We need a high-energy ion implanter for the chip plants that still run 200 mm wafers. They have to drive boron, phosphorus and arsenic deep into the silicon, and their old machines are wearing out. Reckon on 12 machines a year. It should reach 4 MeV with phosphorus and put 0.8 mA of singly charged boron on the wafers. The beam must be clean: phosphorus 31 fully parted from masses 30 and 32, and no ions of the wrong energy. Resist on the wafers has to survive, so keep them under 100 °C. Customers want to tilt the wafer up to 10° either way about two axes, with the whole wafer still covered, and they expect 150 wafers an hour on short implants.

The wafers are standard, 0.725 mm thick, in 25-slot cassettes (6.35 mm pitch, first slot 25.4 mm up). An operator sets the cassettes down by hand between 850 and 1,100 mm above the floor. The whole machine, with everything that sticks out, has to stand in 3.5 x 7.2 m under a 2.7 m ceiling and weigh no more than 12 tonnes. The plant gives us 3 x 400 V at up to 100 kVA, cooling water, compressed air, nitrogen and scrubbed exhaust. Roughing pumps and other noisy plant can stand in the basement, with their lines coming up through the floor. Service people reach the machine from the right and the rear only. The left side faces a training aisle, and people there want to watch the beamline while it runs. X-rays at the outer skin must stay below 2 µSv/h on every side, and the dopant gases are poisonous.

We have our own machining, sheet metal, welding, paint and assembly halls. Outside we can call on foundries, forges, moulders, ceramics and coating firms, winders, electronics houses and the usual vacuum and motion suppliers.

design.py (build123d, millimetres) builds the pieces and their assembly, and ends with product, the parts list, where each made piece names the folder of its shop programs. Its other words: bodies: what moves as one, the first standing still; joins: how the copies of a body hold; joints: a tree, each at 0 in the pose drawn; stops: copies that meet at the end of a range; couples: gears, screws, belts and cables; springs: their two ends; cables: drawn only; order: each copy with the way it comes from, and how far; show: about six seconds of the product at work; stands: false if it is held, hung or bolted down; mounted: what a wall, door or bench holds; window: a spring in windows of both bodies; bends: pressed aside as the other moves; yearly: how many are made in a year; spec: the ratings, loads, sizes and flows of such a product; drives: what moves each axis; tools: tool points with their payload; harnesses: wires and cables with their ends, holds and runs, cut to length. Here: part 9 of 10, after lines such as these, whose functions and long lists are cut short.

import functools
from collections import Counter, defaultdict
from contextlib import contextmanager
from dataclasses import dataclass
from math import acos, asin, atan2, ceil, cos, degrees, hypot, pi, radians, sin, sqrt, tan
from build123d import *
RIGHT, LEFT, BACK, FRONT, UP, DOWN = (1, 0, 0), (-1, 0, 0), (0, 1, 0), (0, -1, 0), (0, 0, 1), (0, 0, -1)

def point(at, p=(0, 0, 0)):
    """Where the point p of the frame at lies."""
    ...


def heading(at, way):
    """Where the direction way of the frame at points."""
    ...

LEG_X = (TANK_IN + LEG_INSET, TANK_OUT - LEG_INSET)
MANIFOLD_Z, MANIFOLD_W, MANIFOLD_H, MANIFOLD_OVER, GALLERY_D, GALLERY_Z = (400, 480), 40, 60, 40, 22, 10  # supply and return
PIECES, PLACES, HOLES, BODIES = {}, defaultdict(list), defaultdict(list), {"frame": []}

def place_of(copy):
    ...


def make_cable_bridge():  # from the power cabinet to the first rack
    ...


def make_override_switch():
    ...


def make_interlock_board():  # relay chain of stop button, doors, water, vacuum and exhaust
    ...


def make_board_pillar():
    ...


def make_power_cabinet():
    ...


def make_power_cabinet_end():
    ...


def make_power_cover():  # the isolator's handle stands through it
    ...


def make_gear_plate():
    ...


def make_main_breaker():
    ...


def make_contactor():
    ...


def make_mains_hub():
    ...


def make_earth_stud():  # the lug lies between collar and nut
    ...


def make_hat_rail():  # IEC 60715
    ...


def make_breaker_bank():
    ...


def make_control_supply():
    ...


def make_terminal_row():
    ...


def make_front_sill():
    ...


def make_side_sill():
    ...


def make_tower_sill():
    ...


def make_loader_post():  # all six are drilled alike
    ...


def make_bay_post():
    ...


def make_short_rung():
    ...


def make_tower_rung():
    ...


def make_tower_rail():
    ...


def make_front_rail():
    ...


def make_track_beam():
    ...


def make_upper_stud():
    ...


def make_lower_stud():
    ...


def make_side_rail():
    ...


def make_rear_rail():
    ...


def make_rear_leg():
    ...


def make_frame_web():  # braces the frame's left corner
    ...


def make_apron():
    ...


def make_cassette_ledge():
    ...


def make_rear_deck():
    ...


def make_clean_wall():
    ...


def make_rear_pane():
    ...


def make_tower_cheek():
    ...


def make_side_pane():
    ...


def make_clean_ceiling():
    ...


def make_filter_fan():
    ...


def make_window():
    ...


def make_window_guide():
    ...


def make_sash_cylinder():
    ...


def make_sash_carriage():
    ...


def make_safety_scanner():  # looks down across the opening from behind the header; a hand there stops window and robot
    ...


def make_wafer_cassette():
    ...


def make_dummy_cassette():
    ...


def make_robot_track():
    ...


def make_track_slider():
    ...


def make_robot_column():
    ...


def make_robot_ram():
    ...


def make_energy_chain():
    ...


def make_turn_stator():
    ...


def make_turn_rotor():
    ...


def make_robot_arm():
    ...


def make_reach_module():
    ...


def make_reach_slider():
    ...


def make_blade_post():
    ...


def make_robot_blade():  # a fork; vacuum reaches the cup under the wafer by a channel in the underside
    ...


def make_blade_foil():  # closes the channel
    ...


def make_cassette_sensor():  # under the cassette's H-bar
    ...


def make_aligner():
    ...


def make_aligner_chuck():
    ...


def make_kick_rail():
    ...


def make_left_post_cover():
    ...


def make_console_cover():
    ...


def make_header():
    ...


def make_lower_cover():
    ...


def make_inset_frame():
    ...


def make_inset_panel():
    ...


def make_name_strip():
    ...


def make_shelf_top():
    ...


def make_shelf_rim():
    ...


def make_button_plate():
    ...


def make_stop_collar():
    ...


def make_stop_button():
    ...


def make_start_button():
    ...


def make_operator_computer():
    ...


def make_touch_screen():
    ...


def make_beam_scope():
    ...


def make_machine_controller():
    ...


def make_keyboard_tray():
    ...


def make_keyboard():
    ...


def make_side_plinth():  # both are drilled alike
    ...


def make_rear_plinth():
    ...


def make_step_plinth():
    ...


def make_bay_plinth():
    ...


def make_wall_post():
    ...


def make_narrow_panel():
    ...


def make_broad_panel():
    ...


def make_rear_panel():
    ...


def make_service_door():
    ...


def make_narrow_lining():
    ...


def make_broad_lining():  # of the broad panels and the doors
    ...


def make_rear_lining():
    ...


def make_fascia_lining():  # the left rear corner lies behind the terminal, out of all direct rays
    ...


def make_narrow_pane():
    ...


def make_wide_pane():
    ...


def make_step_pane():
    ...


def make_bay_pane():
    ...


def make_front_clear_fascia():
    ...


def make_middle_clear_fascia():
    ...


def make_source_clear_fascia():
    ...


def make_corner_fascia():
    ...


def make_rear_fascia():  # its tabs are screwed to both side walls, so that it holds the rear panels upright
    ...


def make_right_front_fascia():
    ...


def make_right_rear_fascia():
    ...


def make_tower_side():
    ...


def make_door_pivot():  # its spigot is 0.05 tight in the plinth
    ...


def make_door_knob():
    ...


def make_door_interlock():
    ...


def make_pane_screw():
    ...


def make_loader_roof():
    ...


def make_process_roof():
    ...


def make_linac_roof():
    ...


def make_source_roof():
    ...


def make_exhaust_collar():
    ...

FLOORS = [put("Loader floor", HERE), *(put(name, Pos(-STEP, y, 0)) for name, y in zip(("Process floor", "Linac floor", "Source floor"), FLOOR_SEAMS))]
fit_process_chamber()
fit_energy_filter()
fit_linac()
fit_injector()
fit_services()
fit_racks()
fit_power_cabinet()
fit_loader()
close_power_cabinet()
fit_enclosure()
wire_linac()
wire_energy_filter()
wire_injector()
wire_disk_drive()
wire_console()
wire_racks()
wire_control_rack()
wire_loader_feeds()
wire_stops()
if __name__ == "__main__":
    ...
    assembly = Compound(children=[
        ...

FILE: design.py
        *[at * make_board_pillar() for at in PLACES["Board pillar"]],  # Board pillar
        *[at * make_interlock_board() for at in PLACES["Interlock board"]],  # Interlock board
        *[at * make_override_switch() for at in PLACES["Override switch"]],  # Override switch
        *[at * make_mains_hub() for at in PLACES["Mains hub"]],  # Mains hub
        *[at * make_earth_stud() for at in PLACES["Earth stud"]],  # Earth stud
        *[at * make_power_cabinet() for at in PLACES["Power cabinet"]],  # Power cabinet
        *[at * make_gear_plate() for at in PLACES["Gear plate"]],  # Gear plate
        *[at * make_power_cabinet_end() for at in PLACES["Power cabinet end"]],  # Power cabinet end
        *[at * make_stop_collar() for at in PLACES["Stop collar"]],  # Stop collar
        *[at * make_stop_button() for at in PLACES["Stop button"]],  # Stop button
        *[at * make_cable_bridge() for at in PLACES["Cable bridge"]],  # Cable bridge
        *[at * make_main_breaker() for at in PLACES["Main breaker"]],  # Main breaker
        *[at * make_contactor() for at in PLACES["Contactor"]],  # Contactor
        *[at * make_control_supply() for at in PLACES["Control supply"]],  # Control supply
        *[at * make_hat_rail() for at in PLACES["Hat rail"]],  # Hat rail
        *[at * make_breaker_bank() for at in PLACES["Breaker bank"]],  # Breaker bank
        *[at * make_terminal_row() for at in PLACES["Terminal row"]],  # Terminal row
        *[at * make_front_sill() for at in PLACES["Front sill"]],  # Front sill
        *[at * make_side_sill() for at in PLACES["Side sill"]],  # Side sill
        *[at * make_tower_sill() for at in PLACES["Tower sill"]],  # Tower sill
        *[at * make_loader_post() for at in PLACES["Loader post"]],  # Loader post
        *[at * make_bay_post() for at in PLACES["Bay post"]],  # Bay post
        *[at * make_short_rung() for at in PLACES["Short rung"]],  # Short rung
        *[at * make_tower_rung() for at in PLACES["Tower rung"]],  # Tower rung
        *[at * make_tower_rail() for at in PLACES["Tower rail"]],  # Tower rail
        *[at * make_front_rail() for at in PLACES["Front rail"]],  # Front rail
        *[at * make_safety_scanner() for at in PLACES["Safety scanner"]],  # Safety scanner
        *[at * make_upper_stud() for at in PLACES["Upper stud"]],  # Upper stud
        *[at * make_lower_stud() for at in PLACES["Lower stud"]],  # Lower stud
        *[at * make_frame_web() for at in PLACES["Frame web"]],  # Frame web
        *[at * make_track_beam() for at in PLACES["Track beam"]],  # Track beam
        *[at * make_side_rail() for at in PLACES["Side rail"]],  # Side rail
        *[at * make_rear_rail() for at in PLACES["Rear rail"]],  # Rear rail
        *[at * make_rear_leg() for at in PLACES["Rear leg"]],  # Rear leg
        *[at * make_apron() for at in PLACES["Apron"]],  # Apron
        *[at * make_name_strip() for at in PLACES["Name strip"]],  # Name strip
        *[at * make_shelf_top() for at in PLACES["Shelf top"]],  # Shelf top
        *[at * make_shelf_rim() for at in PLACES["Shelf rim"]],  # Shelf rim
        *[at * make_robot_track() for at in PLACES["Robot track"]],  # Robot track
        *[at * make_track_slider() for at in PLACES["Track slider"]],  # Track slider
        *[at * make_energy_chain() for at in PLACES["Energy chain"]],  # Energy chain
        *[at * make_robot_column() for at in PLACES["Robot column"]],  # Robot column
        *[at * make_robot_ram() for at in PLACES["Robot ram"]],  # Robot ram
        *[at * make_turn_stator() for at in PLACES["Turn stator"]],  # Turn stator
        *[at * make_turn_rotor() for at in PLACES["Turn rotor"]],  # Turn rotor
        *[at * make_robot_arm() for at in PLACES["Robot arm"]],  # Robot arm
        *[at * make_reach_module() for at in PLACES["Reach module"]],  # Reach module
        *[at * make_reach_slider() for at in PLACES["Reach slider"]],  # Reach slider
        *[at * make_blade_post() for at in PLACES["Blade post"]],  # Blade post
        *[at * make_robot_blade() for at in PLACES["Robot blade"]],  # Robot blade
        *[at * make_blade_foil() for at in PLACES["Blade foil"]],  # Blade foil
        *[at * make_cassette_ledge() for at in PLACES["Cassette ledge"]],  # Cassette ledge
        *[at * make_cassette_sensor() for at in PLACES["Cassette sensor"]],  # Cassette sensor
        *[at * make_rear_deck() for at in PLACES["Rear deck"]],  # Rear deck
        *[at * make_aligner() for at in PLACES["Aligner"]],  # Aligner
        *[at * make_aligner_chuck() for at in PLACES["Aligner chuck"]],  # Aligner chuck
        *[at * make_dummy_cassette() for at in PLACES["Dummy cassette"]],  # Dummy cassette
        *[at * make_wafer_cassette() for at in PLACES["Wafer cassette"]],  # Wafer cassette
        *[at * make_window_guide() for at in PLACES["Window guide"]],  # Window guide
        *[at * make_sash_cylinder() for at in PLACES["Sash cylinder"]],  # Sash cylinder
        *[at * make_sash_carriage() for at in PLACES["Sash carriage"]],  # Sash carriage
        *[at * make_window() for at in PLACES["Window"]],  # Window
        *[at * make_side_pane() for at in PLACES["Side pane"]],  # Side pane
        *[at * make_tower_cheek() for at in PLACES["Tower cheek"]],  # Tower cheek
        *[at * make_clean_wall() for at in PLACES["Clean wall"]],  # Clean wall
        *[at * make_rear_pane() for at in PLACES["Rear pane"]],  # Rear pane
        *[at * make_clean_ceiling() for at in PLACES["Clean ceiling"]],  # Clean ceiling
        *[at * make_filter_fan() for at in PLACES["Filter fan"]],  # Filter fan
        *[at * make_machine_controller() for at in PLACES["Machine controller"]],  # Machine controller
        *[at * make_operator_computer() for at in PLACES["Operator computer"]],  # Operator computer
        *[at * make_touch_screen() for at in PLACES["Touch screen"]],  # Touch screen
        *[at * make_beam_scope() for at in PLACES["Beam scope"]],  # Beam scope
        *[at * make_kick_rail() for at in PLACES["Kick rail"]],  # Kick rail
        *[at * make_left_post_cover() for at in PLACES["Left post cover"]],  # Left post cover
        *[at * make_button_plate() for at in PLACES["Button plate"]],  # Button plate
        *[at * make_start_button() for at in PLACES["Start button"]],  # Start button
        *[at * make_console_cover() for at in PLACES["Console cover"]],  # Console cover
        *[at * make_keyboard_tray() for at in PLACES["Keyboard tray"]],  # Keyboard tray
        *[at * make_keyboard() for at in PLACES["Keyboard"]],  # Keyboard
        *[at * make_lower_cover() for at in PLACES["Lower cover"]],  # Lower cover
        *[at * make_inset_panel() for at in PLACES["Inset panel"]],  # Inset panel
        *[at * make_inset_frame() for at in PLACES["Inset frame"]],  # Inset frame
        *[at * make_header() for at in PLACES["Header"]],  # Header
        *[at * make_power_cover() for at in PLACES["Power cover"]],  # Power cover
        *[at * make_side_plinth() for at in PLACES["Side plinth"]],  # Side plinth
        *[at * make_rear_plinth() for at in PLACES["Rear plinth"]],  # Rear plinth
        *[at * make_step_plinth() for at in PLACES["Step plinth"]],  # Step plinth
        *[at * make_bay_plinth() for at in PLACES["Bay plinth"]],  # Bay plinth
        *[at * make_wall_post() for at in PLACES["Wall post"]],  # Wall post
        *[at * make_tower_side() for at in PLACES["Tower side"]],  # Tower side
        *[at * make_narrow_panel() for at in PLACES["Narrow panel"]],  # Narrow panel
        *[at * make_narrow_lining() for at in PLACES["Narrow lining"]],  # Narrow lining
        *[at * make_narrow_pane() for at in PLACES["Narrow pane"]],  # Narrow pane
        *[at * make_pane_screw() for at in PLACES["Pane screw"]],  # Pane screw
        *[at * make_wide_pane() for at in PLACES["Wide pane"]],  # Wide pane
        *[at * make_corner_fascia() for at in PLACES["Corner fascia"]],  # Corner fascia
        *[at * make_source_clear_fascia() for at in PLACES["Source clear fascia"]],  # Source clear fascia
        *[at * make_middle_clear_fascia() for at in PLACES["Middle clear fascia"]],  # Middle clear fascia
        *[at * make_front_clear_fascia() for at in PLACES["Front clear fascia"]],  # Front clear fascia
        *[at * make_broad_panel() for at in PLACES["Broad panel"]],  # Broad panel
        *[at * make_broad_lining() for at in PLACES["Broad lining"]],  # Broad lining
        *[at * make_service_door() for at in PLACES["Service door"]],  # Service door
        *[at * make_door_pivot() for at in PLACES["Door pivot"]],  # Door pivot
        *[at * make_door_knob() for at in PLACES["Door knob"]],  # Door knob
        *[at * make_right_front_fascia() for at in PLACES["Right front fascia"]],  # Right front fascia
        *[at * make_fascia_lining() for at in PLACES["Fascia lining"]],  # Fascia lining
        *[at * make_door_interlock() for at in PLACES["Door interlock"]],  # Door interlock
        *[at * make_right_rear_fascia() for at in PLACES["Right rear fascia"]],  # Right rear fascia
        *[at * make_rear_panel() for at in PLACES["Rear panel"]],  # Rear panel
        *[at * make_rear_lining() for at in PLACES["Rear lining"]],  # Rear lining
        *[at * make_rear_fascia() for at in PLACES["Rear fascia"]],  # Rear fascia
        *[at * make_step_pane() for at in PLACES["Step pane"]],  # Step pane
        *[at * make_bay_pane() for at in PLACES["Bay pane"]],  # Bay pane
        *[at * make_loader_roof() for at in PLACES["Loader roof"]],  # Loader roof
        *[at * make_process_roof() for at in PLACES["Process roof"]],  # Process roof
        *[at * make_exhaust_collar() for at in PLACES["Exhaust collar"]],  # Exhaust collar
        *[at * make_linac_roof() for at in PLACES["Linac roof"]],  # Linac roof
        *[at * make_source_roof() for at in PLACES["Source roof"]],  # Source roof
    ])


def gallery(manifold):
    """The water's way between a manifold's end and its furthest port."""
    at, (x, y, z) = place_of(manifold), max(mouth for kind, mouth, *_ in HOLES["Water manifold"] if kind == "tap")
    return {"of": "water", "bar": 6, "in": point(at, (LEG_X[0] - MANIFOLD_OVER, MANIFOLD_W / 2, z)), "out": point(at, (x, abs(y - 2), z)), "bore": 6}


def mate(copy, name, at, way=UP):
    return [copy, name, point(at), heading(at, way)]


product = {
    "name": "high-energy ion implanter",
    "yearly": 12,
